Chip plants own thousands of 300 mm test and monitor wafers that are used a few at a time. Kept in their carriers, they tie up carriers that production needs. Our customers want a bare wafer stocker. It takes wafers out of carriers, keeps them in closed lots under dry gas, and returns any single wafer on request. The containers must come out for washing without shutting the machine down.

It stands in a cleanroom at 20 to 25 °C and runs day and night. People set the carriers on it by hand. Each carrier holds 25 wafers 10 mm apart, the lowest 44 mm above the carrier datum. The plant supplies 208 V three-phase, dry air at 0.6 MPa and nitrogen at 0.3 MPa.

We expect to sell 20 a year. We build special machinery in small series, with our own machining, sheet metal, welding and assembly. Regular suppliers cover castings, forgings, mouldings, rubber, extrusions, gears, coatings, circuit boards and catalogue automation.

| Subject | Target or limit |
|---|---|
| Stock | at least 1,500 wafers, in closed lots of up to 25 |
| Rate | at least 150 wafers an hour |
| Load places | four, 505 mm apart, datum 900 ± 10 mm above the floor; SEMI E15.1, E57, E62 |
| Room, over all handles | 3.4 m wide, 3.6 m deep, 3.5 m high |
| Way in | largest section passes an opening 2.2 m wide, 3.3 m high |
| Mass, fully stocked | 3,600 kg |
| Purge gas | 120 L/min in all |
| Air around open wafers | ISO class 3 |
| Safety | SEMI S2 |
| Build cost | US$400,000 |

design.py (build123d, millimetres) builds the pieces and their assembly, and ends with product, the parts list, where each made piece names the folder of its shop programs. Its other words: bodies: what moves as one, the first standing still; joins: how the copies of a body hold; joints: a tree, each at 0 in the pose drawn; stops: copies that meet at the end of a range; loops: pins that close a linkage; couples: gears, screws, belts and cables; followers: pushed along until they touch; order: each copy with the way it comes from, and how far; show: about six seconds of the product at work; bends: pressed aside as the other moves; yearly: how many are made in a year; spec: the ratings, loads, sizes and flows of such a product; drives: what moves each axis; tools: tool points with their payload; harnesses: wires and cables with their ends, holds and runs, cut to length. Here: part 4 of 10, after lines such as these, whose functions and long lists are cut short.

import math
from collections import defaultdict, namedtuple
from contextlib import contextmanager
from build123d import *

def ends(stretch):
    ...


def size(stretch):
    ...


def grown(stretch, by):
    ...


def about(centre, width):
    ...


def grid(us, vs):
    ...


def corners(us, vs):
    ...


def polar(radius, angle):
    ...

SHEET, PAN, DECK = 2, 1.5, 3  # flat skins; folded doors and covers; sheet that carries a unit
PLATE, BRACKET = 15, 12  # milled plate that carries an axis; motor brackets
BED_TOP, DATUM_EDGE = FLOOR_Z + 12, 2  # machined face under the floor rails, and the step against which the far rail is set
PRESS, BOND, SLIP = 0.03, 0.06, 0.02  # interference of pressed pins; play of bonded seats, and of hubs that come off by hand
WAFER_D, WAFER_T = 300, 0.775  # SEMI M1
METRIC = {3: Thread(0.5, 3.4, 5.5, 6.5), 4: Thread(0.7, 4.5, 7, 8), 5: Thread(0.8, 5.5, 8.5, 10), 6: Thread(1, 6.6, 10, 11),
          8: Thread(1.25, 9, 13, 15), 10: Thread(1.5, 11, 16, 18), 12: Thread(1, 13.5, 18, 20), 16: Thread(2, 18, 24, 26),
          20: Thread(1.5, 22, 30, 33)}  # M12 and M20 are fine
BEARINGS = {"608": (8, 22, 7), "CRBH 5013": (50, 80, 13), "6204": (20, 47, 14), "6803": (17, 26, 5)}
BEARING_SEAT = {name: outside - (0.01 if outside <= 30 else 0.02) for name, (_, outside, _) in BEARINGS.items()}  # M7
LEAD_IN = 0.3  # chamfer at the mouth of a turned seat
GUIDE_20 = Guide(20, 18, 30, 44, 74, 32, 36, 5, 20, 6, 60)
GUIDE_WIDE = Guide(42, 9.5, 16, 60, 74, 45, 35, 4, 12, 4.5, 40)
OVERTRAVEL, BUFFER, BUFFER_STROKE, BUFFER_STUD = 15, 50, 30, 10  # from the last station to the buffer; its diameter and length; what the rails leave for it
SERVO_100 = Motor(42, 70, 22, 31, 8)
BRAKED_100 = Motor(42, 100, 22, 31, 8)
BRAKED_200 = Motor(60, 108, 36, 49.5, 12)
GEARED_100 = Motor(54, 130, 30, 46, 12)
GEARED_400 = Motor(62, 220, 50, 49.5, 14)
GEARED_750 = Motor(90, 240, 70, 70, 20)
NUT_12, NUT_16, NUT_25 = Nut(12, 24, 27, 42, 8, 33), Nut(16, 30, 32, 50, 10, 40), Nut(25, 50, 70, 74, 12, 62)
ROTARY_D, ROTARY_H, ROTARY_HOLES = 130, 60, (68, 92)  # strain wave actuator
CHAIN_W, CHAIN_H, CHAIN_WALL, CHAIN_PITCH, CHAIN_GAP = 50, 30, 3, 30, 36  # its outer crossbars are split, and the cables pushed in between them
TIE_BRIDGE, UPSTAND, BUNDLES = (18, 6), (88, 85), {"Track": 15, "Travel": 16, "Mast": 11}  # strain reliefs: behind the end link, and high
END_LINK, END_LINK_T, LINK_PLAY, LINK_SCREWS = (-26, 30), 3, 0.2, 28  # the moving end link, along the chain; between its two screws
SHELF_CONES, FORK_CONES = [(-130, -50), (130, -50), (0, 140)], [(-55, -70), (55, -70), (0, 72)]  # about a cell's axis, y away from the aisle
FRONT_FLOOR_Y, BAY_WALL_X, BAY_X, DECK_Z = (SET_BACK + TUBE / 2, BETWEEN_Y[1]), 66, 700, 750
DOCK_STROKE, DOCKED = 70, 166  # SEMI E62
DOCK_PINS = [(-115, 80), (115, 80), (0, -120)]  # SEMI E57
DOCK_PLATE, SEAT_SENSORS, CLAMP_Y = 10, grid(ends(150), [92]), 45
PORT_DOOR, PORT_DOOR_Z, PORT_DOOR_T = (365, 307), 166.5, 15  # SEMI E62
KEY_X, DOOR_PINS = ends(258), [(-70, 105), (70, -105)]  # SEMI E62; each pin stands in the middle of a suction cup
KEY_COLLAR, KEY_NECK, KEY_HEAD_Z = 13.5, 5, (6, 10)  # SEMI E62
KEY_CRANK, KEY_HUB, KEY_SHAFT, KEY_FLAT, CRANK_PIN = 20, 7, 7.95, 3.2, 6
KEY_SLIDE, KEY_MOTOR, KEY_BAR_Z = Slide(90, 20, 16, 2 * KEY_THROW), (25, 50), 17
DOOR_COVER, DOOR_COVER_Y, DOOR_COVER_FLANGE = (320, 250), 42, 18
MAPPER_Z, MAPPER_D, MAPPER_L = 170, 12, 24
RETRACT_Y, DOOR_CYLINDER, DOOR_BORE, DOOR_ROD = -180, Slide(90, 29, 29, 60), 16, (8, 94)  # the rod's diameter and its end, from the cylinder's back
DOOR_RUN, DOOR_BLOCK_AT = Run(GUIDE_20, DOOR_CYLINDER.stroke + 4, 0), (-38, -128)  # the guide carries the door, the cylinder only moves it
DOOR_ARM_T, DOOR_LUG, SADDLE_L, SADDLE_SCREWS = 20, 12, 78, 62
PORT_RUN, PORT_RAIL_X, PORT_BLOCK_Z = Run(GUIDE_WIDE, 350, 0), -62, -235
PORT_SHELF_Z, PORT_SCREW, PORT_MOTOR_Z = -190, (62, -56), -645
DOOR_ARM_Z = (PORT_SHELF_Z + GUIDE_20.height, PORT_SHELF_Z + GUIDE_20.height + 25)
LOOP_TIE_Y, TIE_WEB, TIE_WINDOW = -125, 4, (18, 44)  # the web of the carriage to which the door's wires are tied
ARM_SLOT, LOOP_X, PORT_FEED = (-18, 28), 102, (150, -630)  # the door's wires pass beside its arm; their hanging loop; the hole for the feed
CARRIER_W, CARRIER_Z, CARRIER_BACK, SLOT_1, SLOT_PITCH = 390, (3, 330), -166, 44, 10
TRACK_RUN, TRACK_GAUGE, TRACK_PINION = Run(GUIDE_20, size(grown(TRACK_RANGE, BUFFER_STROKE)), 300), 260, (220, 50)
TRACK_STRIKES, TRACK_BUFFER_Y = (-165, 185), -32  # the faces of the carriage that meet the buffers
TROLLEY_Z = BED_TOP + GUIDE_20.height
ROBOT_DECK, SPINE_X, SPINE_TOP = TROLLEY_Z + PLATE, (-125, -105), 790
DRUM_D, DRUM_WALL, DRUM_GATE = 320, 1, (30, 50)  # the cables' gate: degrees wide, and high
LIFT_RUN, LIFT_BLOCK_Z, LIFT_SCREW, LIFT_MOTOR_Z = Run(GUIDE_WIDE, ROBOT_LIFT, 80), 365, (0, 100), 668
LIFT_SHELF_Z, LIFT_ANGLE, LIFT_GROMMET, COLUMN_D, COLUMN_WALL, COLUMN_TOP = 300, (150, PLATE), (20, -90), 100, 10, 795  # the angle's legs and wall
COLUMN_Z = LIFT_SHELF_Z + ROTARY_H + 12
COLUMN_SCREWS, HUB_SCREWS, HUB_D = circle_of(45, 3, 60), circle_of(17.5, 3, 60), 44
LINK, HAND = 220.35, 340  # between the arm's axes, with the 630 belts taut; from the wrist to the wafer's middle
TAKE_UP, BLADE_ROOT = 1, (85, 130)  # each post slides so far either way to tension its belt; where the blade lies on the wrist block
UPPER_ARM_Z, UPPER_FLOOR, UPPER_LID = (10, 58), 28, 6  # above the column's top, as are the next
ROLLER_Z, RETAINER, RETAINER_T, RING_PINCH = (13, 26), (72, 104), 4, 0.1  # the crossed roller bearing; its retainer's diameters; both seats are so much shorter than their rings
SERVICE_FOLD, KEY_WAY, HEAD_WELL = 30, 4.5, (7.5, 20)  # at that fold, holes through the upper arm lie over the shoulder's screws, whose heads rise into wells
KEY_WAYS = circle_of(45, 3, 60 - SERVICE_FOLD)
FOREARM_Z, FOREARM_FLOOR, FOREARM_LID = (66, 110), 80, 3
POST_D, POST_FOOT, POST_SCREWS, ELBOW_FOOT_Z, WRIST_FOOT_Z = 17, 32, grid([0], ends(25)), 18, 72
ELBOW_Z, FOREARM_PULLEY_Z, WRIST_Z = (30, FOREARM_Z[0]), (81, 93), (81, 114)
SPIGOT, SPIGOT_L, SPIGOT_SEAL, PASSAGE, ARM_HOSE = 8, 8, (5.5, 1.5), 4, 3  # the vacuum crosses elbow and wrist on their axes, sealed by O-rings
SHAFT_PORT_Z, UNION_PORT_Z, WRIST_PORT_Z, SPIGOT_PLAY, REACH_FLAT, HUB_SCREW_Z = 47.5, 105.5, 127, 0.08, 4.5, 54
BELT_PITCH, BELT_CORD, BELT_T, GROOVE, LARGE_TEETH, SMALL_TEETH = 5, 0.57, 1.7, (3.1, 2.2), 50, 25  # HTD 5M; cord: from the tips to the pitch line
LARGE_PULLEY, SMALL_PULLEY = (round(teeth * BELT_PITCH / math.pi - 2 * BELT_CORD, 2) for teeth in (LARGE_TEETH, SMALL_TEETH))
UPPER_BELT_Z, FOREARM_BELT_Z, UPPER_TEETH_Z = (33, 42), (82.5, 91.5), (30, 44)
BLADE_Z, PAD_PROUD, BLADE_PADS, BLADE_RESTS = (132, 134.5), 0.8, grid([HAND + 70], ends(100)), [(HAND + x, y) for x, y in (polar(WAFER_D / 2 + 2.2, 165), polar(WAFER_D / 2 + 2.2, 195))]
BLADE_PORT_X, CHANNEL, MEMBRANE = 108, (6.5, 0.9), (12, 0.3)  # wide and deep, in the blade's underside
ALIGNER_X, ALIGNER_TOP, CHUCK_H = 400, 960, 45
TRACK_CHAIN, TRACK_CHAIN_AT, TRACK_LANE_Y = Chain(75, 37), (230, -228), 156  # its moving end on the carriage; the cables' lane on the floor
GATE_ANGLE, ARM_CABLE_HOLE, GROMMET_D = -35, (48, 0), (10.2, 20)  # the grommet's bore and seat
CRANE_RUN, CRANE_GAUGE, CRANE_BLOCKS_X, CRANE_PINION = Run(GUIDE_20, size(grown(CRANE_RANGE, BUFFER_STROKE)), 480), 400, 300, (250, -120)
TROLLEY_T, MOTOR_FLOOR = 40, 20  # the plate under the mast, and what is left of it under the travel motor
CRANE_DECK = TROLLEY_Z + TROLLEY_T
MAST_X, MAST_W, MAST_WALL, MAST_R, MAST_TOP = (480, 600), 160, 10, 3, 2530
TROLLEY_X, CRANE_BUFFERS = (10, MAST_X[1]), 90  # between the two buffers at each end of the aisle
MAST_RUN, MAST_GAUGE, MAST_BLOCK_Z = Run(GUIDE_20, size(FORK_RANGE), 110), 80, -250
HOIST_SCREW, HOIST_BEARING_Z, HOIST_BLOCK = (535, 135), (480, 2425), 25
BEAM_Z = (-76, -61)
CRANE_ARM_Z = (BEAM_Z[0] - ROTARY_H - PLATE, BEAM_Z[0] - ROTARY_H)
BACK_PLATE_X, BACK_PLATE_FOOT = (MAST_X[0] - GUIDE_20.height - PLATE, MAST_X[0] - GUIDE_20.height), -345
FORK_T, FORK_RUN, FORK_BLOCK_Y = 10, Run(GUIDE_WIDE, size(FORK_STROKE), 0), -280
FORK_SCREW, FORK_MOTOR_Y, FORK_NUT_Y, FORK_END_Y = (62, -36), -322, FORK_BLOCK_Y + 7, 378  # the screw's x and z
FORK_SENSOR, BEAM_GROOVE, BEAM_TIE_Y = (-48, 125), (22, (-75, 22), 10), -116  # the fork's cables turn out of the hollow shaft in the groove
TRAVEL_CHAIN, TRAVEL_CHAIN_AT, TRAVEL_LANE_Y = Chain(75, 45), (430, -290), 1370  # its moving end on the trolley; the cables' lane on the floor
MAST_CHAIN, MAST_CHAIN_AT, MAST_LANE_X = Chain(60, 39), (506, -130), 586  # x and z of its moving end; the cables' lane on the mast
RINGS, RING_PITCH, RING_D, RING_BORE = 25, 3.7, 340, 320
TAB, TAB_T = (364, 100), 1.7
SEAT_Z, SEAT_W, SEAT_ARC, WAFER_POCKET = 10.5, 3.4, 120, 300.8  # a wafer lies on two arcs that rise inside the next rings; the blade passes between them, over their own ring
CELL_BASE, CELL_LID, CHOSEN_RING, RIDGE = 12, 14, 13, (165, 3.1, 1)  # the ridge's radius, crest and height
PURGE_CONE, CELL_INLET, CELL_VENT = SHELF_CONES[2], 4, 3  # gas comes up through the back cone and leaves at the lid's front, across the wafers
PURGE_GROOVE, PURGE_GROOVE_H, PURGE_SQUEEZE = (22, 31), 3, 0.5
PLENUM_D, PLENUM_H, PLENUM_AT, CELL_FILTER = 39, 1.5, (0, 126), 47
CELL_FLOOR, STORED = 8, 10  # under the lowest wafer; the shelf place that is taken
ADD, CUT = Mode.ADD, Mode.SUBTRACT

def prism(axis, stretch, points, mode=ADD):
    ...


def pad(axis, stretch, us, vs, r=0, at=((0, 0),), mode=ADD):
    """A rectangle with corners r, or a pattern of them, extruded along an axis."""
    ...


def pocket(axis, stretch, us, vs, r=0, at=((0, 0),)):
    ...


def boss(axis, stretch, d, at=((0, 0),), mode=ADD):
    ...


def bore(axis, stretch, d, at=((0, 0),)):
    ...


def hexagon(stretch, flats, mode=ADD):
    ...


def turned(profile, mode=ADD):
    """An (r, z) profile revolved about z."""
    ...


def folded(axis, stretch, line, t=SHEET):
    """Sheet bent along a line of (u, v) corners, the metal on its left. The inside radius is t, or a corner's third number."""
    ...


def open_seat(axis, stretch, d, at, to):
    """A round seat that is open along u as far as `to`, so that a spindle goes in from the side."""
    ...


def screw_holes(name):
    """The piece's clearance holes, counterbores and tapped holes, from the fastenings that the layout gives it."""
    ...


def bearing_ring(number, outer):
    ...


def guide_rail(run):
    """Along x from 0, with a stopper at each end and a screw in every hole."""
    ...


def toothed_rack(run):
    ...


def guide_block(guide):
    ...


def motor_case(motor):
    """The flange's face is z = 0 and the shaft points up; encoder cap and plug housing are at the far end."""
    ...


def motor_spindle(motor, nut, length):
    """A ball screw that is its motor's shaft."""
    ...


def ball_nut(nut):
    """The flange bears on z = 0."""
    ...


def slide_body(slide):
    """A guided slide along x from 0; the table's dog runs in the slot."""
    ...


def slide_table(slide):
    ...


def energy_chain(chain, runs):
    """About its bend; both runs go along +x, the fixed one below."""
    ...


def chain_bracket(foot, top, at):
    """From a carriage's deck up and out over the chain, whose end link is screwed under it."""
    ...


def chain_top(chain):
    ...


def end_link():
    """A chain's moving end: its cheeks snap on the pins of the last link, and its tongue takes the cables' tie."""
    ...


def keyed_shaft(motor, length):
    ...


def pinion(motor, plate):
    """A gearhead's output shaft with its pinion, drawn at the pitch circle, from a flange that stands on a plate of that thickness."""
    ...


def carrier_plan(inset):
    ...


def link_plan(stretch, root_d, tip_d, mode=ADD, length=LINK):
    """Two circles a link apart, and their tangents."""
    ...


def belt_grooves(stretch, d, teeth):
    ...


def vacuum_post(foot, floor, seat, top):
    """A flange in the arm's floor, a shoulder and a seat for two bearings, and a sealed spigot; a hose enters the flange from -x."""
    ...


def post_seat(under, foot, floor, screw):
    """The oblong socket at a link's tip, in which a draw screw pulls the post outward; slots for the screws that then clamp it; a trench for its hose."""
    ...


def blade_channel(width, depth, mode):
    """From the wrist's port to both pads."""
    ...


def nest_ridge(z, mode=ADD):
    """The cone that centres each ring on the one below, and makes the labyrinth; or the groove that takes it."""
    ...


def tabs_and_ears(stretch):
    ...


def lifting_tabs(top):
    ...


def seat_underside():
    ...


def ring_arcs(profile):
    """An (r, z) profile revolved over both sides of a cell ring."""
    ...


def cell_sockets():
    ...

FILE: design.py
def make_latch_key():
    """Along z, out of the door's face; the crank is pressed on over the knurl and the flat."""
    with BuildPart() as piece:
        boss("z", (-PORT_DOOR_T - 9, -2), KEY_SHAFT)
        boss("z", (-2, 0), KEY_COLLAR)
        boss("z", (0, KEY_HEAD_Z[0]), KEY_NECK)
        pad("z", KEY_HEAD_Z, 4.9, 13, 1.5)  # SEMI E62
        pocket("z", (-PORT_DOOR_T - 9, -PORT_DOOR_T - 0.1), 8, (-5, -KEY_FLAT))
    return piece.part


def make_key_crank():
    with BuildPart() as piece:
        with Locations(Rot(0, 0, 135)):
            link_plan((-KEY_HUB, 0), 20, 10, length=KEY_CRANK)
            boss("z", (-20, -KEY_HUB), CRANK_PIN, [(KEY_CRANK, 0)])
        bore("z", (-KEY_HUB, 0), KEY_SHAFT - PRESS)
        pad("z", (-KEY_HUB, 0), 8, (-5, -KEY_FLAT))
    return piece.part


def make_key_slide_body():
    with BuildPart() as piece:
        slide_body(KEY_SLIDE)
        side, length = KEY_MOTOR
        pad("z", (0, 15), (-32, -1), (-14 - side, 10))
        pad("z", (0, side), (-20, length - 20), (-14 - side, -14))
        pad("z", (0, 3), (-32, KEY_SLIDE.length), 40)
        screw_holes("Key slide body")
    return piece.part


def make_key_slide_table():
    with BuildPart() as piece:
        slide_table(KEY_SLIDE)
        screw_holes("Key slide table")
    return piece.part


def make_key_bar():
    """Its two slots turn both cranks together."""
    with BuildPart() as piece:
        pad("z", (0, 3), grown(KEY_X, 10), 22, 3)
        pocket("z", (0, 3), CRANK_PIN + 0.2, CRANK_PIN + 8, CRANK_PIN / 2, grid(KEY_X, [0]))
        screw_holes("Key bar")
    return piece.part


def make_door_cover():
    """Keeps the key drive's particles in; its ear carries the mapping sensor."""
    with BuildPart() as piece:
        x, z, foot = DOOR_COVER[0] / 2, DOOR_COVER[1] / 2, PORT_DOOR_T + PAN
        half = [(x + DOOR_COVER_FLANGE, foot), (x, foot), (x, DOOR_COVER_Y)]
        folded("z", 2 * z - 5 * PAN, half + [(-u, v) for u, v in half[::-1]], PAN)
        folded("x", 2 * x - 5 * PAN, [(foot, -z), (DOOR_COVER_Y, -z), (DOOR_COVER_Y, z), (foot, z), (foot, MAPPER_Z + 14)], PAN)
        pocket("y", (0, foot), x, (z + DOOR_COVER_FLANGE, MAPPER_Z + 30), 5, grid(ends(x + 40), [0]))
        pocket("y", (0, DOOR_COVER_Y), ARM_SLOT, (-z - 5, -z + 10), 2)
        pocket("y", (foot + 8, DOOR_COVER_Y), about(0, 12), (z - 10, z + 5), 2)
        bore("y", (0, foot), MAPPER_D, [(0, MAPPER_Z)])
        screw_holes("Door cover")
    return piece.part


def make_door_arm():
    """Reaches from the pedestal through the port plate, and up to the door's back; the cylinder's rod works on its lug."""
    with BuildPart() as piece:
        (low, high), tail, lug = DOOR_ARM_Z, DOOR_BLOCK_AT[1] - SADDLE_L / 2, RETRACT_Y + DOOR_ROD[1]
        under = [(tail, low + 2), (lug, low + 2, 5.5), (lug, PORT_SHELF_Z + 7), (lug + DOOR_LUG, PORT_SHELF_Z + 7), (lug + DOOR_LUG, low, 5.5)]
        prism("x", DOOR_ARM_T, [*under, (PORT_DOOR_T + 28, low, 10), (PORT_DOOR_T + 28, -20), (PORT_DOOR_T + 12, 15), (PORT_DOOR_T + 12, 76), (PORT_DOOR_T, 76),
                                (PORT_DOOR_T, high, 5.5), (tail, high)])
        screw_holes("Door arm")
    return piece.part


def make_door_saddle():
    """On the guide's block; the door's arm is screwed to its side, which is relieved for the wires' tie."""
    with BuildPart() as piece:
        face = -DOOR_ARM_T / 2 - DOOR_BLOCK_AT[0]
        pad("z", (0, size(DOOR_ARM_Z)), (-GUIDE_20.block_w / 2 - 2, face), SADDLE_L)
        pocket("z", (0, size(DOOR_ARM_Z)), (face - 3, face + 20), 48, 6.5)
        screw_holes("Door saddle")
    return piece.part


def make_door_rail():
    with BuildPart() as piece:
        guide_rail(DOOR_RUN)
    return piece.part


def make_door_block():
    with BuildPart() as piece:
        guide_block(GUIDE_20)
        screw_holes("Door block")
    return piece.part


def make_door_cylinder():
    """Along x from its back; it lies on z = 0."""
    with BuildPart() as piece:
        axis = [(0, DOOR_CYLINDER.height / 2)]
        pad("x", (0, DOOR_CYLINDER.length), DOOR_CYLINDER.width, (0, DOOR_CYLINDER.height), 2)
        bore("x", about(DOOR_CYLINDER.length / 2, DOOR_CYLINDER.stroke + 10), DOOR_BORE, axis)
        bore("x", (DOOR_CYLINDER.length / 2, DOOR_CYLINDER.length), DOOR_ROD[0] + 0.06, axis)
        screw_holes("Door cylinder")
    return piece.part


def make_door_piston():
    with BuildPart() as piece:
        axis, piston = [(0, DOOR_CYLINDER.height / 2)], about((DOOR_CYLINDER.length - DOOR_CYLINDER.stroke) / 2, 10)
        boss("x", piston, DOOR_BORE - 0.06, axis)
        boss("x", (piston[1], DOOR_ROD[1]), DOOR_ROD[0], axis)
        screw_holes("Door piston")
    return piece.part


def make_door_carriage():
    with BuildPart() as piece:
        top, back = PORT_SHELF_Z, -GUIDE_WIDE.height
        pad("z", (top - PLATE, top), (PORT_RAIL_X - 32, LOOP_X - 8), (RETRACT_Y, back), 3)
        pad("z", (top - 72, top), about(PORT_RAIL_X, 64), (back - PLATE, back), 3)
        open_seat("z", (top - PLATE, top), NUT_12.body + 0.5, PORT_SCREW, LOOP_X)
        pocket("z", (top - PLATE, top), *TIE_WINDOW, 8.5, [(LOOP_X - 8 - TIE_WEB - TIE_WINDOW[0] / 2, LOOP_TIE_Y)])
        screw_holes("Door carriage")
    return piece.part


def make_port_motor_bracket():
    with BuildPart() as piece:
        pad("z", (0, BRACKET), 56, (-28, -PORT_SCREW[1]))
        open_seat("z", (0, BRACKET), BRAKED_100.pilot + 0.1, (0, 0), 30)
        screw_holes("Port motor bracket")
    return piece.part


def make_port_rail():
    with BuildPart() as piece:
        guide_rail(PORT_RUN)
    return piece.part


def make_port_block():
    with BuildPart() as piece:
        guide_block(GUIDE_WIDE)
        screw_holes("Port block")
    return piece.part


def make_port_motor():
    with BuildPart() as piece:
        motor_case(BRAKED_100)
        screw_holes("Port motor")
    return piece.part


def make_port_screw():
    with BuildPart() as piece:
        motor_spindle(BRAKED_100, NUT_12, 475)
    return piece.part


def make_port_nut():
    with BuildPart() as piece:
        ball_nut(NUT_12)
        screw_holes("Port nut")
    return piece.part

def make_carrier_shell():
    """About the wafers' axis: door frame, 25 pairs of shelves, and a base with three vee grooves (SEMI E57)."""
    with BuildPart() as piece:
        prism("z", (20, 316), carrier_plan(0))
        pad("y", (DOCKED - 36, DOCKED), CARRIER_W, CARRIER_Z, 26)
        prism("z", (CARRIER_Z[0], 20), carrier_plan(18))
        pad("z", (316, 324), 5, (-120, DOCKED - 36), at=grid((-110, -70, 70, 110), [0]))
        pad("y", (CARRIER_BACK - 16, CARRIER_BACK + 12), 14, 36, at=corners(184, (42, 294)))
        pad("x", 364, 6, (60, 280), at=grid((-20, 70), [0]))
        prism("z", (24, 312), carrier_plan(4), CUT)
        pocket("y", (DOCKED - 37, DOCKED), 332, (24, 312))
        pocket("y", (DOCKED - 22, DOCKED), PORT_DOOR[0], about(PORT_DOOR_Z, PORT_DOOR[1]), 16)
        pad("y", (-40, 75), 34, (-2.5, 0), at=grid(ends(300), [SLOT_1 + SLOT_PITCH * k for k in range(25)]))
        for x, y in DOCK_PINS:
            with Locations(Rot(0, 0, math.degrees(math.atan2(y, x)))):
                prism("x", (0.8 * math.hypot(x, y), math.hypot(x, y) + 14), [(-14.5, 0), (14.5, 0), (0, 14.5)], CUT)
        pocket("z", (0, 8), 11, about(CLAMP_Y, 27))
        bore("z", (7, 14), 30, [(0, CLAMP_Y)])
    return piece.part


def make_carrier_door():
    with BuildPart() as piece:
        pad("y", (-22, 0), PORT_DOOR[0] + PRESS, PORT_DOOR[1] + PRESS, 16)
        pocket("y", (-5, 0), 5.3, 14, at=grid(KEY_X, [0]))  # SEMI E62
        bore("y", (-13, -5), 60, grid(KEY_X, [0]))
        pocket("y", (-13, -8), 24, 280, at=grid(KEY_X, [0]))
        bore("y", (-13, 0), 9.5, DOOR_PINS)
    return piece.part


def make_carrier_back_plate():
    with BuildPart() as piece:
        pad("z", (0, 4), 148, 262, 5)
        pocket("z", (0, 4), 28, 110, 5, corners(56, 124))
        pocket("z", (2, 4), 4, 262)
    return piece.part


# ==================== Pieces: wafer robot and aligner ====================

def make_track_rail():
    with BuildPart() as piece:
        guide_rail(TRACK_RUN)
    return piece.part


def make_track_block():
    with BuildPart() as piece:
        guide_block(GUIDE_20)
        screw_holes("Track block")
    return piece.part


def make_track_rack():
    with BuildPart() as piece:
        toothed_rack(TRACK_RUN)
    return piece.part


def make_track_pinion():
    with BuildPart() as piece:
        pinion(GEARED_400, PLATE)
    return piece.part


def make_track_motor():
    with BuildPart() as piece:
        motor_case(GEARED_400)
        screw_holes("Track motor")
    return piece.part


def make_robot_carriage():
    with BuildPart() as piece:
        pad("z", (TROLLEY_Z - ROBOT_DECK, 0), (-190, 265), 326, 12)
        for strike in TRACK_STRIKES:
            pocket("z", (TROLLEY_Z - ROBOT_DECK, 0), (strike, 2 * strike), about(TRACK_BUFFER_Y, BUFFER + 16), 8)
        bore("z", (TROLLEY_Z - ROBOT_DECK, 0), GEARED_400.pilot + 0.1, [TRACK_PINION])
        bore("z", (TROLLEY_Z - ROBOT_DECK, 0), 60)
        screw_holes("Robot carriage")
    return piece.part


def make_robot_spine():
    with BuildPart() as piece:
        pad("z", (0, SPINE_TOP - ROBOT_DECK), SPINE_X, 180)
        pocket("x", SPINE_X, 36, (50, 400), 12, grid(ends(108), [0]))
        screw_holes("Robot spine")
    return piece.part


def make_robot_lift_rail():
    with BuildPart() as piece:
        guide_rail(LIFT_RUN)
    return piece.part


def make_robot_lift_block():
    with BuildPart() as piece:
        guide_block(GUIDE_WIDE)
        screw_holes("Robot lift block")
    return piece.part


def make_lift_shelf():
    """From an angle; the arm's cable dips under it from the grommet to the hollow shaft."""
    with BuildPart() as piece:
        back, (leg, wall) = SPINE_X[1] + GUIDE_WIDE.height, LIFT_ANGLE
        half = [(45, -wall), (45, 0), (32, 0, 8), (32, leg - wall)]
        prism("x", (back, back + wall), half + [(-p[0], *p[1:]) for p in half[::-1]])
        prism("z", (-wall, 0), [(back, -50), (-40, -50, 10), (0, -108, 10), (back + leg, -108, 20), (back + leg, 70, 10), (18, 127, 8), (-40, 127, 15), (back, 60)])
        open_seat("z", (-wall, 0), NUT_16.body + 0.5, LIFT_SCREW, 70)
        bore("z", (-wall, 0), 30)
        bore("z", (-wall, 0), GROMMET_D[1], [LIFT_GROMMET])
        bore("z", (-wall, 0), 14, [ARM_CABLE_HOLE])
        screw_holes("Lift shelf")
    return piece.part


def make_lift_motor_bracket():
    with BuildPart() as piece:
        prism("z", (-BRACKET, 0), [(SPINE_X[1], 38), (-62, 38), (-35, 66, 10), (33, 66, 5), (33, 134, 5), (-70, 134), (SPINE_X[1], 90)])
        open_seat("z", (-BRACKET, 0), BRAKED_200.pilot + 0.1, LIFT_SCREW, 40)
        screw_holes("Lift motor bracket")
    return piece.part


def make_robot_lift_motor():
    with BuildPart() as piece:
        motor_case(BRAKED_200)
        screw_holes("Robot lift motor")
    return piece.part


def make_robot_lift_screw():
    with BuildPart() as piece:
        motor_spindle(BRAKED_200, NUT_16, 400)
    return piece.part


def make_robot_lift_nut():
    with BuildPart() as piece:
        ball_nut(NUT_16)
        screw_holes("Robot lift nut")
    return piece.part


def make_robot_drum():
    """Rolled from sheet; it keeps the lift's particles in."""
    with BuildPart() as piece:
        boss("z", (0, SPINE_TOP - ROBOT_DECK), DRUM_D)
        bore("z", (0, SPINE_TOP - ROBOT_DECK), DRUM_D - 2 * DRUM_WALL)
        prism("z", (0, DRUM_GATE[1]), [(0, 0), *(polar(DRUM_D, angle) for angle in about(-90, DRUM_GATE[0]))], CUT)
    return piece.part


def make_drum_cap():
    with BuildPart() as piece:
        turned([(COLUMN_D / 2 + 1, 0), (DRUM_D / 2 - 4, 0), (DRUM_D / 2 - 4, -2), (DRUM_D / 2 - 1.05, -2), (DRUM_D / 2 - 1.05, 0), (DRUM_D / 2, 0), (DRUM_D / 2, 8), (COLUMN_D / 2 + 1, 8)])
        screw_holes("Drum cap")
    return piece.part


def make_track_chain():
    with BuildPart() as piece:
        energy_chain(TRACK_CHAIN, CHAIN_RUNS["Track"])
        screw_holes("Track chain")
    return piece.part


def make_track_end_link():
    with BuildPart() as piece:
        end_link()
        screw_holes("Track end link")
    return piece.part


def make_track_bracket():
    with BuildPart() as piece:
        chain_bracket(-160, chain_top(TRACK_CHAIN) - ROBOT_DECK, TRACK_CHAIN_AT)
        screw_holes("Track bracket")
    return piece.part


def make_lift_grommet():
    with BuildPart() as piece:
        bore_d, seat = GROMMET_D
        turned([(bore_d / 2, -LIFT_ANGLE[1]), (seat / 2 + PRESS, -LIFT_ANGLE[1]), (seat / 2 + PRESS, 0), (seat / 2 + 3, 0), (seat / 2 + 3, 3, 2), (bore_d / 2, 3)])
    return piece.part


def make_column_foot():
    with BuildPart() as piece:
        boss("z", (-12, 0), ROTARY_D)
        bore("z", (-12, 0), 30)
        screw_holes("Column foot")
    return piece.part


def make_column():
    with BuildPart() as piece:
        boss("z", (0, COLUMN_TOP - COLUMN_Z), COLUMN_D)
        bore("z", (0, COLUMN_TOP - COLUMN_Z), COLUMN_D - 2 * COLUMN_WALL)
        screw_holes("Column")
    return piece.part


def make_shoulder():
    """Closes the column, holds the reach motor and carries the upper arm's bearing and the fixed pulley."""
    with BuildPart() as piece:
        seat, top = BEARINGS["CRBH 5013"][0] / 2 + 0.005, ROLLER_Z[1] - RING_PINCH
        turned([(15.05, 0), (COLUMN_D / 2, 0), (COLUMN_D / 2, 7.5), (COLUMN_D / 2 - 0.5, 8), (28, 8), (28, ROLLER_Z[0]), (seat, ROLLER_Z[0]), (seat, top - 1), (seat - 0.5, top),
                (8, top), (8, 2.5), (15.05, 2.5)])
        screw_holes("Shoulder")
    return piece.part


def make_reach_motor():
    with BuildPart() as piece:
        motor_case(GEARED_100)
        bore("z", (-GEARED_100.length, 0), ARM_HOSE)
        screw_holes("Reach motor")
    return piece.part


def make_reach_motor_shaft():
    """Hollow: the vacuum leaves it sideways, above the fixed pulley."""
    with BuildPart() as piece:
        boss("z", (-30, UPPER_ARM_Z[1] + UPPER_LID), GEARED_100.shaft)
        pocket("z", (SHAFT_PORT_Z + 3, UPPER_ARM_Z[1] + UPPER_LID), 12, (REACH_FLAT, 7))
        bore("z", (-30, SHAFT_PORT_Z + 2), PASSAGE)
        bore("x", (0, 8), ARM_HOSE, [(0, SHAFT_PORT_Z)])
    return piece.part


def make_shoulder_bearing_inner():
    with BuildPart() as piece:
        bearing_ring("CRBH 5013", False)
    return piece.part


def make_shoulder_bearing_outer():
    with BuildPart() as piece:
        bearing_ring("CRBH 5013", True)
    return piece.part


def make_bearing_retainer():
    """Clamps the shoulder bearing's outer ring into the upper arm."""
    with BuildPart() as piece:
        boss("z", (-RETAINER_T, 0), RETAINER[1])
        bore("z", (-RETAINER_T, 0), RETAINER[0])
        bore("z", (-RETAINER_T, 0), HEAD_WELL[0], KEY_WAYS)
        screw_holes("Bearing retainer")
    return piece.part


def make_key_hole_plug():
    """ISO 4026 M6 x 6, flush in the upper arm's lid."""
    with BuildPart() as piece:
        turned([(0, -UPPER_LID), (2.4, -UPPER_LID), (3, 0.6 - UPPER_LID), (3, 0), (0, 0)])
        hexagon((-2.3, 0), 3, CUT)
    return piece.part


def make_arm_bearing_inner():
    with BuildPart() as piece:
        bearing_ring("6803", False)
    return piece.part


def make_arm_bearing_outer():
    with BuildPart() as piece:
        bearing_ring("6803", True)
    return piece.part


def make_upper_arm():
    with BuildPart() as piece:
        link_plan(UPPER_ARM_Z, 112, 80)
        link_plan((UPPER_FLOOR, UPPER_ARM_Z[1]), 95, 60, CUT)
        bore("z", (UPPER_ARM_Z[0], ROLLER_Z[0] + RING_PINCH), RETAINER[1] + 1)
        bore("z", ROLLER_Z, BEARING_SEAT["CRBH 5013"])
        bore("z", (ROLLER_Z[1], UPPER_FLOOR), RETAINER[0])
        post_seat(UPPER_ARM_Z[0], ELBOW_FOOT_Z, UPPER_FLOOR, 4)
        bore("z", (UPPER_ARM_Z[0], HEAD_WELL[1]), HEAD_WELL[0], KEY_WAYS)
        bore("z", (UPPER_ARM_Z[0], UPPER_FLOOR), KEY_WAY, KEY_WAYS)  # they let the arm come off whole
        bore("y", (40, 60), 5, [(0, HUB_SCREW_Z)])  # for the key to the hub's set screw
        screw_holes("Upper arm")
    return piece.part


def make_upper_arm_lid():
    """Its boss slips on the motor's shaft and takes the torque by a flat, on which a set screw takes up the play."""
    with BuildPart() as piece:
        level = (UPPER_ARM_Z[1], UPPER_ARM_Z[1] + UPPER_LID)
        hub = (SHAFT_PORT_Z + 3, level[1])
        link_plan(level, 112, 80)
        boss("z", hub, 30)
        bore("z", hub, GEARED_100.shaft + SLIP)
        pad("z", hub, 12, (REACH_FLAT + SLIP, 7))
        bore("z", level, HUB_D + 2 * TAKE_UP + 0.5, [(LINK, 0)])
        screw_holes("Upper arm lid")
    return piece.part


def make_shoulder_pulley():
    with BuildPart() as piece:
        low, top = UPPER_BELT_Z[0] - 1, UPPER_TEETH_Z[1]
        turned([(8, ROLLER_Z[1]), (28, ROLLER_Z[1]), (28, low - 2), (LARGE_PULLEY / 2 + 2, low - 2), (LARGE_PULLEY / 2 + 2, low), (LARGE_PULLEY / 2, low), (LARGE_PULLEY / 2, top), (8, top)])
        belt_grooves((low, top), LARGE_PULLEY, LARGE_TEETH)
        screw_holes("Shoulder pulley")
    return piece.part


def make_elbow_post():
    with BuildPart() as piece:
        vacuum_post(ELBOW_FOOT_Z, UPPER_FLOOR, ELBOW_Z[0], FOREARM_PULLEY_Z[1])
        pocket("z", FOREARM_PULLEY_Z, 18, (7.5, 10))
        screw_holes("Elbow post")
    return piece.part


def make_spigot_seal():
    with BuildPart() as piece:
        Torus(sum(SPIGOT_SEAL) / 2, SPIGOT_SEAL[1] / 2)
    return piece.part


def make_set_screw():
    """ISO 4026."""
    with BuildPart() as piece:
        turned([(0, -8), (1.25, -8), (2, -7.25), (2, 0), (0, 0)])
        hexagon((-2.5, 0), 2, CUT)
    return piece.part


def hub_bore(low, top):
    """From the top down: a bearing seat at each end, with a lead-in and a shoulder."""
    seat, width = BEARING_SEAT["6803"] / 2, BEARINGS["6803"][2]
    half = [(seat + LEAD_IN, 0), (seat, LEAD_IN), (seat, width), (seat - 1.5, width)]
    return [(r, top - depth) for r, depth in half] + [(r, low + depth) for r, depth in half[::-1]]


def make_elbow_pulley():
    """Turns with the forearm."""
    with BuildPart() as piece:
        (low, top), rim = ELBOW_Z, UPPER_TEETH_Z[1] - 1
        turned([(SMALL_PULLEY / 2, low), (SMALL_PULLEY / 2, rim), (HUB_D / 2, rim), (HUB_D / 2, top), *hub_bore(low, top)])
        belt_grooves((low, rim), SMALL_PULLEY, SMALL_TEETH)
        screw_holes("Elbow pulley")
    return piece.part


def make_upper_belt():
    with BuildPart() as piece:
        link_plan(UPPER_BELT_Z, LARGE_PULLEY + 2 * BELT_T, SMALL_PULLEY + 2 * BELT_T)  # its back without the teeth
        link_plan(UPPER_BELT_Z, LARGE_PULLEY, SMALL_PULLEY, CUT)
    return piece.part


def make_forearm():
    with BuildPart() as piece:
        link_plan(FOREARM_Z, 80, 108)
        link_plan((FOREARM_FLOOR, FOREARM_Z[1]), 60, 90, CUT)
        bore("z", FOREARM_Z, 23)
        post_seat(FOREARM_Z[0], WRIST_FOOT_Z, FOREARM_FLOOR, 3)
        screw_holes("Forearm")
    return piece.part


def make_forearm_lid():
    """Its boss turns on the elbow post's spigot, and leads the vacuum into the forearm's hose."""
    with BuildPart() as piece:
        level, low = (FOREARM_Z[1], FOREARM_Z[1] + FOREARM_LID), FOREARM_PULLEY_Z[1] + 1
        link_plan(level, 80, 108)
        pad("z", (low, level[0]), (-12, 16), 24, 5)
        bore("z", (low, UNION_PORT_Z + 2), SPIGOT)
        bore("x", (0, 16), ARM_HOSE, [(0, UNION_PORT_Z)])
        bore("z", level, HUB_D + 2 * TAKE_UP + 0.5, [(LINK, 0)])
        screw_holes("Forearm lid")
    return piece.part


def make_forearm_pulley():
    """Stands still on the elbow post: a set screw bears on the post's flat."""
    with BuildPart() as piece:
        (low, top), r = FOREARM_PULLEY_Z, POST_D / 2 + 0.02
        turned([(r, ELBOW_Z[1]), (9.75, ELBOW_Z[1]), (10.75, ELBOW_Z[1] + 1), (10.75, low), (SMALL_PULLEY / 2 + 2, low), (SMALL_PULLEY / 2 + 2, low + 1),
                (SMALL_PULLEY / 2, low + 1), (SMALL_PULLEY / 2, top), (r, top)])
        belt_grooves((low + 1, top), SMALL_PULLEY, SMALL_TEETH)
        screw_holes("Forearm pulley")
    return piece.part


def make_wrist_post():
    with BuildPart() as piece:
        vacuum_post(WRIST_FOOT_Z, FOREARM_FLOOR, WRIST_Z[0], WRIST_Z[1] + 1)
        screw_holes("Wrist post")
    return piece.part


def make_wrist_pulley():
    with BuildPart() as piece:
        (low, top), rim, r = WRIST_Z, FOREARM_PULLEY_Z[1], LARGE_PULLEY / 2
        turned([(r, low), (r, rim), (r + 2, rim), (r + 2, rim + 2), (HUB_D / 2, rim + 2), (HUB_D / 2, top), *hub_bore(low, top)])
        belt_grooves((low, rim), LARGE_PULLEY, LARGE_TEETH)
        screw_holes("Wrist pulley")
    return piece.part


def seal_groove(top):
    return about(top + SPIGOT_L / 2, 2)


def make_forearm_belt():
    with BuildPart() as piece:
        link_plan(FOREARM_BELT_Z, SMALL_PULLEY + 2 * BELT_T, LARGE_PULLEY + 2 * BELT_T)  # its back without the teeth
        link_plan(FOREARM_BELT_Z, SMALL_PULLEY, LARGE_PULLEY, CUT)
    return piece.part


def make_wrist_block():
    """Turns on the wrist post's spigot; a cross hole, plugged at the front, takes the vacuum to the blade."""
    with BuildPart() as piece:
        prism("z", (WRIST_Z[1], BLADE_Z[0]), [(-28, -28, 20), (BLADE_ROOT[1], -40, 6), (BLADE_ROOT[1], 40, 6), (-28, 28, 20)])
        bore("z", (WRIST_Z[1], WRIST_Z[1] + 2), 23)
        bore("z", (WRIST_Z[1], WRIST_PORT_Z + 2), SPIGOT)
        bore("z", (WRIST_PORT_Z, BLADE_Z[0]), 3, [(BLADE_PORT_X, 0)])
        bore("x", (0, BLADE_ROOT[1]), 4 - METRIC[4].pitch, [(0, WRIST_PORT_Z)])
        screw_holes("Wrist block")
    return piece.part


def make_blade():
    """A fork that clears the aligner's chuck; the vacuum runs to its pads in a channel above a membrane."""
    with BuildPart() as piece:
        half = [(BLADE_ROOT[0], 35, 5), (HAND - 190, 35, 20), (HAND - 135, 60, 20), (HAND + 88, 60, 8), (HAND + 88, 40, 8), (HAND - 45, 40, 38)]
        prism("z", BLADE_Z, [(p[0], -p[1], *p[2:]) for p in half] + half[::-1])
        blade_channel(*MEMBRANE, CUT)
        blade_channel(*CHANNEL, CUT)
        bore("z", BLADE_Z, 6, BLADE_PADS)
        bore("z", BLADE_Z, 5, BLADE_RESTS)
        screw_holes("Blade")
    return piece.part


def make_blade_membrane():
    with BuildPart() as piece:
        blade_channel(MEMBRANE[0] - 0.4, MEMBRANE[1], ADD)
        bore("z", BLADE_Z, 3, [(BLADE_PORT_X, 0)])
    return piece.part


def make_vacuum_pad():
    with BuildPart() as piece:
        turned([(1, -1.6), (2.8, -1.6), (3 + PRESS, -1.3), (3 + PRESS, 0), (6.5, 0), (6.5, PAD_PROUD), (5.4, PAD_PROUD), (5.4, 0.5), (1, 0.5)])
    return piece.part


def make_edge_rest():
    with BuildPart() as piece:
        turned([(0, -2.4), (2.5 + PRESS, -2.4), (2.5 + PRESS, 0), (6, 0), (6, PAD_PROUD), (2, PAD_PROUD), (1.2, 3), (0, 3)])
    return piece.part


def make_wafer():
    with BuildPart() as piece:
        boss("z", (0, WAFER_T), WAFER_D)
        prism("z", (0, WAFER_T), [(WAFER_D / 2 - 1, 0), (WAFER_D / 2 + 1, -2), (WAFER_D / 2 + 1, 2)], CUT)  # SEMI M1 notch
    return piece.part


def make_aligner_stand():
    with BuildPart() as piece:
        low = DECK_Z - ALIGNER_TOP
        folded("y", 160, [(-255, low), (-222, low), (-222, -DECK), (72, -DECK), (72, low), (105, low)], DECK)
        bore("z", (-DECK, 0), SERVO_100.pilot + 0.2)
        screw_holes("Aligner stand")
    return piece.part


def make_aligner_motor():
    with BuildPart() as piece:
        motor_case(SERVO_100)
        bore("z", (-SERVO_100.length, 0), 3)
        screw_holes("Aligner motor")
    return piece.part


def make_aligner_motor_shaft():
    with BuildPart() as piece:
        boss("z", (-30, 25), SERVO_100.shaft)
        bore("z", (-30, 25), 3)
    return piece.part


def make_aligner_chuck():
    with BuildPart() as piece:
        seat = SERVO_100.shaft / 2 - PRESS / 2
        turned([(seat, 4), (11, 4), (11, CHUCK_H - 8), (25, CHUCK_H - 5), (25, CHUCK_H), (22, CHUCK_H), (22, CHUCK_H - 0.4), (1.5, CHUCK_H - 0.4), (1.5, 22), (seat, 22)])
    return piece.part


def make_edge_sensor():
    with BuildPart() as piece:
        prism("y", 50, [(-210, 0), (-130, 0), (-130, CHUCK_H - 18), (-168, CHUCK_H - 18), (-168, CHUCK_H + 25), (-120, CHUCK_H + 25), (-120, CHUCK_H + 75, 6), (-210, CHUCK_H + 75, 6)])
        screw_holes("Edge sensor")
    return piece.part


# ==================== Pieces: cell crane ====================

def make_crane_rail():
    with BuildPart() as piece:
        guide_rail(CRANE_RUN)
    return piece.part


def make_crane_block():
    with BuildPart() as piece:
        guide_block(GUIDE_20)
        screw_holes("Crane block")
    return piece.part


def make_crane_rack():
    with BuildPart() as piece:
        toothed_rack(CRANE_RUN)
    return piece.part


def make_crane_pinion():
    with BuildPart() as piece:
        pinion(GEARED_750, MOTOR_FLOOR)
    return piece.part


def make_travel_motor():
    with BuildPart() as piece:
        motor_case(GEARED_750)
        screw_holes("Travel motor")
    return piece.part


def make_crane_motor():
    with BuildPart() as piece:
        motor_case(GEARED_750)
        screw_holes("Crane motor")
    return piece.part


def make_crane_motor_shaft():
    with BuildPart() as piece:
        keyed_shaft(GEARED_750, 47)
    return piece.part


def make_trolley():
    with BuildPart() as piece:
        pad("z", (-TROLLEY_T, 0), TROLLEY_X, CRANE_GAUGE + 60, 12)
        pocket("z", (MOTOR_FLOOR - TROLLEY_T, 0), GEARED_750.flange + 8, GEARED_750.flange + 8, 10, [CRANE_PINION])
        bore("z", (-TROLLEY_T, 0), GEARED_750.pilot + 0.1, [CRANE_PINION])
        screw_holes("Trolley")
    return piece.part


def mast_hollow():
    right, half = size(MAST_X) / 2 - MAST_WALL, MAST_W / 2 - MAST_WALL
    side = [(right - 22, -half), (right, 22 - half), (right, half - 22), (right - 22, half)]
    return side + [(-x, -y) for x, y in side]


def make_mast():
    """An extrusion with solid corners for the screws at its ends, and a rib against which the far rail is set."""
    with BuildPart() as piece:
        length = (0, MAST_TOP - CRANE_DECK)
        pad("z", length, size(MAST_X), MAST_W, MAST_R)
        pad("z", length, (-size(MAST_X) / 2 - DATUM_EDGE, 0), (MAST_GAUGE / 2 - GUIDE_20.rail_w, (MAST_GAUGE - GUIDE_20.rail_w) / 2))
        prism("z", length, mast_hollow(), CUT)
        screw_holes("Mast")
    return piece.part


def make_mast_rail():
    with BuildPart() as piece:
        guide_rail(MAST_RUN)
    return piece.part


def make_mast_block():
    with BuildPart() as piece:
        guide_block(GUIDE_20)
        screw_holes("Mast block")
    return piece.part


def make_mast_head():
    """About the hoist screw's axis."""
    with BuildPart() as piece:
        pad("z", (0, PLATE), (MAST_X[0] - HOIST_SCREW[0], MAST_X[1] - HOIST_SCREW[0]), (-HOIST_SCREW[1] - MAST_W / 2, 50), 5)
        bore("z", (0, PLATE), GEARED_750.pilot + 0.1)
        screw_holes("Mast head")
    return piece.part


def make_travel_chain():
    with BuildPart() as piece:
        energy_chain(TRAVEL_CHAIN, CHAIN_RUNS["Travel"])
        screw_holes("Travel chain")
    return piece.part


def make_travel_end_link():
    with BuildPart() as piece:
        end_link()
        screw_holes("Travel end link")
    return piece.part


def make_travel_bracket():
    """With an upstand on which the cables rise out of the chain's way."""
    with BuildPart() as piece:
        (x, y), foot, top = TRAVEL_CHAIN_AT, -CRANE_GAUGE / 2 - 27, chain_top(TRAVEL_CHAIN) - CRANE_DECK
        face = y + BUNDLES["Travel"] / 2
        chain_bracket(foot, top, TRAVEL_CHAIN_AT)
        pad("z", (top, top + DECK), (x, x + UPSTAND[0]), (face + 10, foot - 8))
        folded("x", about(x + UPSTAND[0], 44), [(face, top + UPSTAND[1]), (face, top), (foot - 8, top)], DECK)
        screw_holes("Travel bracket")
    return piece.part


def make_mast_chain():
    with BuildPart() as piece:
        energy_chain(MAST_CHAIN, CHAIN_RUNS["Mast"])
        screw_holes("Mast chain")
    return piece.part


def make_mast_end_link():
    with BuildPart() as piece:
        end_link()
        screw_holes("Mast end link")
    return piece.part


def make_mast_bracket():
    """From the hoist's back plate round the hanging chain to its end link, with an upstand for the cables."""
    with BuildPart() as piece:
        x, z = MAST_CHAIN_AT
        y, face = -MAST_W / 2 - 2 * MAST_CHAIN.radius - CHAIN_H - LINK_PLAY - END_LINK_T, x - BUNDLES["Mast"] / 2
        folded("z", about(z + 5, 56), [(x + CHAIN_W / 2 + 5, y), (BACK_PLATE_X[0], y), (BACK_PLATE_X[0], -80)], DECK)
        low, high = about(MAST_BLOCK_Z, 56)
        prism("x", (BACK_PLATE_X[0] - DECK, BACK_PLATE_X[0]), [(-50, low), (-50, high), (-80, high), (-80, z), (-150, z), (-95, low)])
        pad("y", (y - DECK, y), (BACK_PLATE_X[0] + 8, face - 10), (z, z + UPSTAND[0]))
        folded("z", about(z + UPSTAND[0], 44), [(face, y - UPSTAND[1]), (face, y), (BACK_PLATE_X[0] + 8, y)], DECK)
        screw_holes("Mast bracket")
    return piece.part


def make_hoist_bearing_block():
    """About the hoist screw's axis; z = 0 faces the nut."""
    with BuildPart() as piece:
        foot = MAST_W / 2 - HOIST_SCREW[1]
        prism("z", (0, HOIST_BLOCK), [(-52, foot), (52, foot), (52, foot + 15), (33, foot + 15, 3), (33, 33, 15), (-33, 33, 15), (-33, foot + 15, 3), (-52, foot + 15)])
        bore("z", (0, HOIST_BLOCK), 41)
        bore("z", (HOIST_BLOCK - BEARINGS["6204"][2], HOIST_BLOCK), BEARING_SEAT["6204"])
        screw_holes("Hoist bearing block")
    return piece.part


def make_hoist_bearing_inner():
    with BuildPart() as piece:
        bearing_ring("6204", False)
    return piece.part


def make_hoist_bearing_outer():
    with BuildPart() as piece:
        bearing_ring("6204", True)
    return piece.part


def make_hoist_screw():
    """It hangs from its upper bearing."""
    with BuildPart() as piece:
        lip = HOIST_BLOCK - BEARINGS["6204"][2]
        boss("z", (-size(HOIST_BEARING_Z) - lip, lip), NUT_25.screw)
        boss("z", (-size(HOIST_BEARING_Z) - HOIST_BLOCK, HOIST_BLOCK + 14), BEARINGS["6204"][0])
        boss("z", (0, 65), 17)
        pad("z", (47, 63), (0, 9.5), 5)
    return piece.part


def make_hoist_nut():
    with BuildPart() as piece:
        ball_nut(NUT_25)
        screw_holes("Hoist nut")
    return piece.part


def make_hoist_lock_nut():
    with BuildPart() as piece:
        boss("z", (0, 3), 28)
        hexagon((3, 11), 30)
        bore("z", (0, 11), 20)
    return piece.part


def make_hoist_coupling():
    """Two slit clamp hubs, with the disc pack between them."""
    with BuildPart() as piece:
        boss("z", (0, 50), 44)
        turned([(17, 22), (22, 22), (22, 27), (17, 27)], CUT)
        for hub, slit, d, key in (((0, 24), (0, 18), 17, 1), ((24, 50), (32, 50), GEARED_750.shaft, 2)):
            bore("z", hub, d)
            pocket("z", hub, (0, d / 2 + key), 5)
            pocket("z", slit, (-22, 0), 1.5)
    return piece.part


def make_hoist_back_plate():
    with BuildPart() as piece:
        pad("x", BACK_PLATE_X, 150, (BACK_PLATE_FOOT, CRANE_ARM_Z[0]))
        screw_holes("Hoist back plate")
    return piece.part


def make_hoist_rib():
    with BuildPart() as piece:
        prism("y", 16, [(75, CRANE_ARM_Z[0]), (75, CRANE_ARM_Z[0] - 25), (BACK_PLATE_X[0] - 30, -310), (BACK_PLATE_X[0], -310), (BACK_PLATE_X[0], CRANE_ARM_Z[0])])
        screw_holes("Hoist rib")
    return piece.part


def make_hoist_arm():
    """Carries the turntable, and reaches round the mast to the nut."""
    with BuildPart() as piece:
        x, y = HOIST_SCREW
        prism("z", CRANE_ARM_Z, [(-70, -75, 40), (BACK_PLATE_X[1], -75), (BACK_PLATE_X[1], 88, 10), (x + 25, 88), (x + 25, y + 45), (360, y + 45, 40), (200, 75, 60), (-70, 75, 40)])
        open_seat("z", CRANE_ARM_Z, NUT_25.body + 0.5, HOIST_SCREW, x + 40)
        bore("z", CRANE_ARM_Z, 30)
        screw_holes("Hoist arm")
    return piece.part


def make_fork_beam():
    with BuildPart() as piece:
        prism("z", BEAM_Z, [(-35, FORK_MOTOR_Y - 10), (24, FORK_MOTOR_Y - 10), (34, FORK_MOTOR_Y, 10), (90, FORK_MOTOR_Y), (90, FORK_END_Y + BRACKET), (30, 402), (-35, 402), (-35, 195, 10), (-60, 145, 30), (-60, -60, 30), (-35, -110, 10)])
        pocket("z", (BEAM_Z[0], BEAM_Z[0] + BEAM_GROOVE[2]), *BEAM_GROOVE[:2], 10)
        pocket("z", (BEAM_Z[1] - 3, BEAM_Z[1]), 26, about(BEAM_TIE_Y, 14), 6.5)  # the cables' tie passes under the rail
        screw_holes("Fork beam")
    return piece.part


def make_fork_rail():
    with BuildPart() as piece:
        guide_rail(FORK_RUN)
    return piece.part


def make_fork_block():
    with BuildPart() as piece:
        guide_block(GUIDE_WIDE)
        screw_holes("Fork block")
    return piece.part


def make_fork_motor_bracket():
    with BuildPart() as piece:
        pad("y", (0, BRACKET), 50, (BEAM_Z[1] - FORK_SCREW[1], 23))
        open_seat("y", (0, BRACKET), SERVO_100.pilot + 0.1, (0, 0), 30)
        screw_holes("Fork motor bracket")
    return piece.part


def make_fork_bearing_block():
    with BuildPart() as piece:
        pad("y", (0, BRACKET), 50, (BEAM_Z[1] - FORK_SCREW[1], 18))
        bore("y", (0, BRACKET), 18)
        bore("y", (0, BEARINGS["608"][2]), BEARING_SEAT["608"])
        screw_holes("Fork bearing block")
    return piece.part


def make_fork_bearing_inner():
    with BuildPart() as piece:
        bearing_ring("608", False)
    return piece.part


def make_fork_bearing_outer():
    with BuildPart() as piece:
        bearing_ring("608", True)
    return piece.part


def make_fork_motor():
    with BuildPart() as piece:
        motor_case(SERVO_100)
        screw_holes("Fork motor")
    return piece.part


def make_fork_screw():
    with BuildPart() as piece:
        length = FORK_END_Y - FORK_MOTOR_Y
        motor_spindle(SERVO_100, NUT_12, length)
        boss("z", (length, length + BEARINGS["608"][2]), BEARINGS["608"][0])
    return piece.part


def make_fork_nut():
    with BuildPart() as piece:
        ball_nut(NUT_12)
        screw_holes("Fork nut")
    return piece.part


def make_fork_saddle():
    with BuildPart() as piece:
        lug = (FORK_NUT_Y - FORK_BLOCK_Y - 15, FORK_NUT_Y - FORK_BLOCK_Y)
        pad("z", (BEAM_Z[1] + GUIDE_WIDE.height, -FORK_T), (-32, 36), 70)
        under, low, tip = BEAM_Z[1] + GUIDE_WIDE.height, BEAM_Z[1] + 2, FORK_SCREW[0] + 16
        prism("y", lug, [(30, -FORK_T), (30, under), (41, under, 10), (54, low), (tip, low), (tip, -FORK_T)])
        open_seat("y", lug, NUT_12.body + 0.5, FORK_SCREW, 100)
        screw_holes("Fork saddle")
    return piece.part


def make_fork():
    """About the cell's axis."""
    with BuildPart() as piece:
        prism("z", (-FORK_T, 0), [(-35, FORK_BLOCK_Y - 35), (35, FORK_BLOCK_Y - 35), (70, -170, 40), (70, 90, 25), (-70, 90, 25), (-70, -170, 40)])
        pocket("z", (-FORK_T, 0), 70, (-120, 45), 20)
        bore("z", (-FORK_T, 0), 6, FORK_CONES)
        screw_holes("Fork")
    return piece.part


# ==================== Pieces: cells and openers ====================

def make_cell_ring():
    """With a tab and two ears at each side for the opener's fingers, and a wafer pocket 300.8."""
    with BuildPart() as piece:
        inner, wall = RING_BORE / 2, WAFER_POCKET / 2
        boss("z", (0, RING_PITCH), RING_D)
        lifting_tabs(RING_PITCH)
        bore("z", (0, RING_PITCH), RING_BORE)
        nest_ridge(RING_PITCH)
        nest_ridge(0, CUT)
        ring_arcs([*seat_underside(), (inner + 2, 0), (inner + 2, RING_PITCH - 0.3), (inner - 0.5, RING_PITCH - 0.3),
                   (wall + 1.1, SEAT_Z + 0.9), (wall + 0.3, SEAT_Z + 0.9), (wall, SEAT_Z), (wall - SEAT_W, SEAT_Z)])
    return piece.part

def make_cell_base():
    with BuildPart() as piece:
        boss("z", (0, CELL_BASE), RING_D)
        bore("z", (CELL_FLOOR, CELL_BASE), RING_BORE - 10)
        nest_ridge(CELL_BASE)
        bore("z", (CELL_FLOOR - PLENUM_H, CELL_FLOOR), PLENUM_D, [PLENUM_AT])
        bore("z", (0, CELL_BASE), CELL_INLET, [PURGE_CONE])
        cell_sockets()
    return piece.part


def make_cell_lid():
    with BuildPart() as piece:
        boss("z", (0, CELL_LID), RING_D)
        lifting_tabs(CELL_LID)
        bore("z", (0, CELL_LID - 4), RING_BORE)
        bore("y", (-RING_D / 2, 1 - RING_BORE / 2), CELL_VENT, [(0, CELL_LID / 2)])
        nest_ridge(0, CUT)
    return piece.part


def make_cell_filter():
    with BuildPart() as piece:
        boss("z", (0, 0.3), CELL_FILTER)
    return piece.part


def make_purge_seal():
    """Stretched into the groove of a cell's base; its lip, drawn free, seals on the shelf round the nozzle."""
    with BuildPart() as piece:
        r, top = PURGE_GROOVE[0] / 2 - 0.2, PURGE_GROOVE_H
        turned([(r, top), (r, 0.9), (r + 3.4, -PURGE_SQUEEZE), (r + 3.9, -PURGE_SQUEEZE), (r + 3.9, 0.3), (r + 1.4, 1.4), (r + 3.4, 1.7), (r + 3.4, top)])
    return piece.part


def make_stored_cell():
    """The stock on the shelves."""
    with BuildPart() as piece:
        stack = (CELL_BASE, CELL_BASE + RINGS * RING_PITCH)
        boss("z", (0, stack[1] + CELL_LID), RING_D)
        tabs_and_ears((stack[0] + RING_PITCH - TAB_T, stack[1] + CELL_LID))
        bore("z", (0, CELL_FLOOR), CELL_INLET, [PURGE_CONE])
        cell_sockets()
        r = PURGE_GROOVE[0] / 2 - 0.2
        with Locations(PURGE_CONE):  # the seal's lip, as it lies on the shelf
            turned([(r, 1.8), (r, 0.9), (r + 3.4, 0), (r + 3.9, 0), (r + 3.9, 0.8)])
    return piece.part
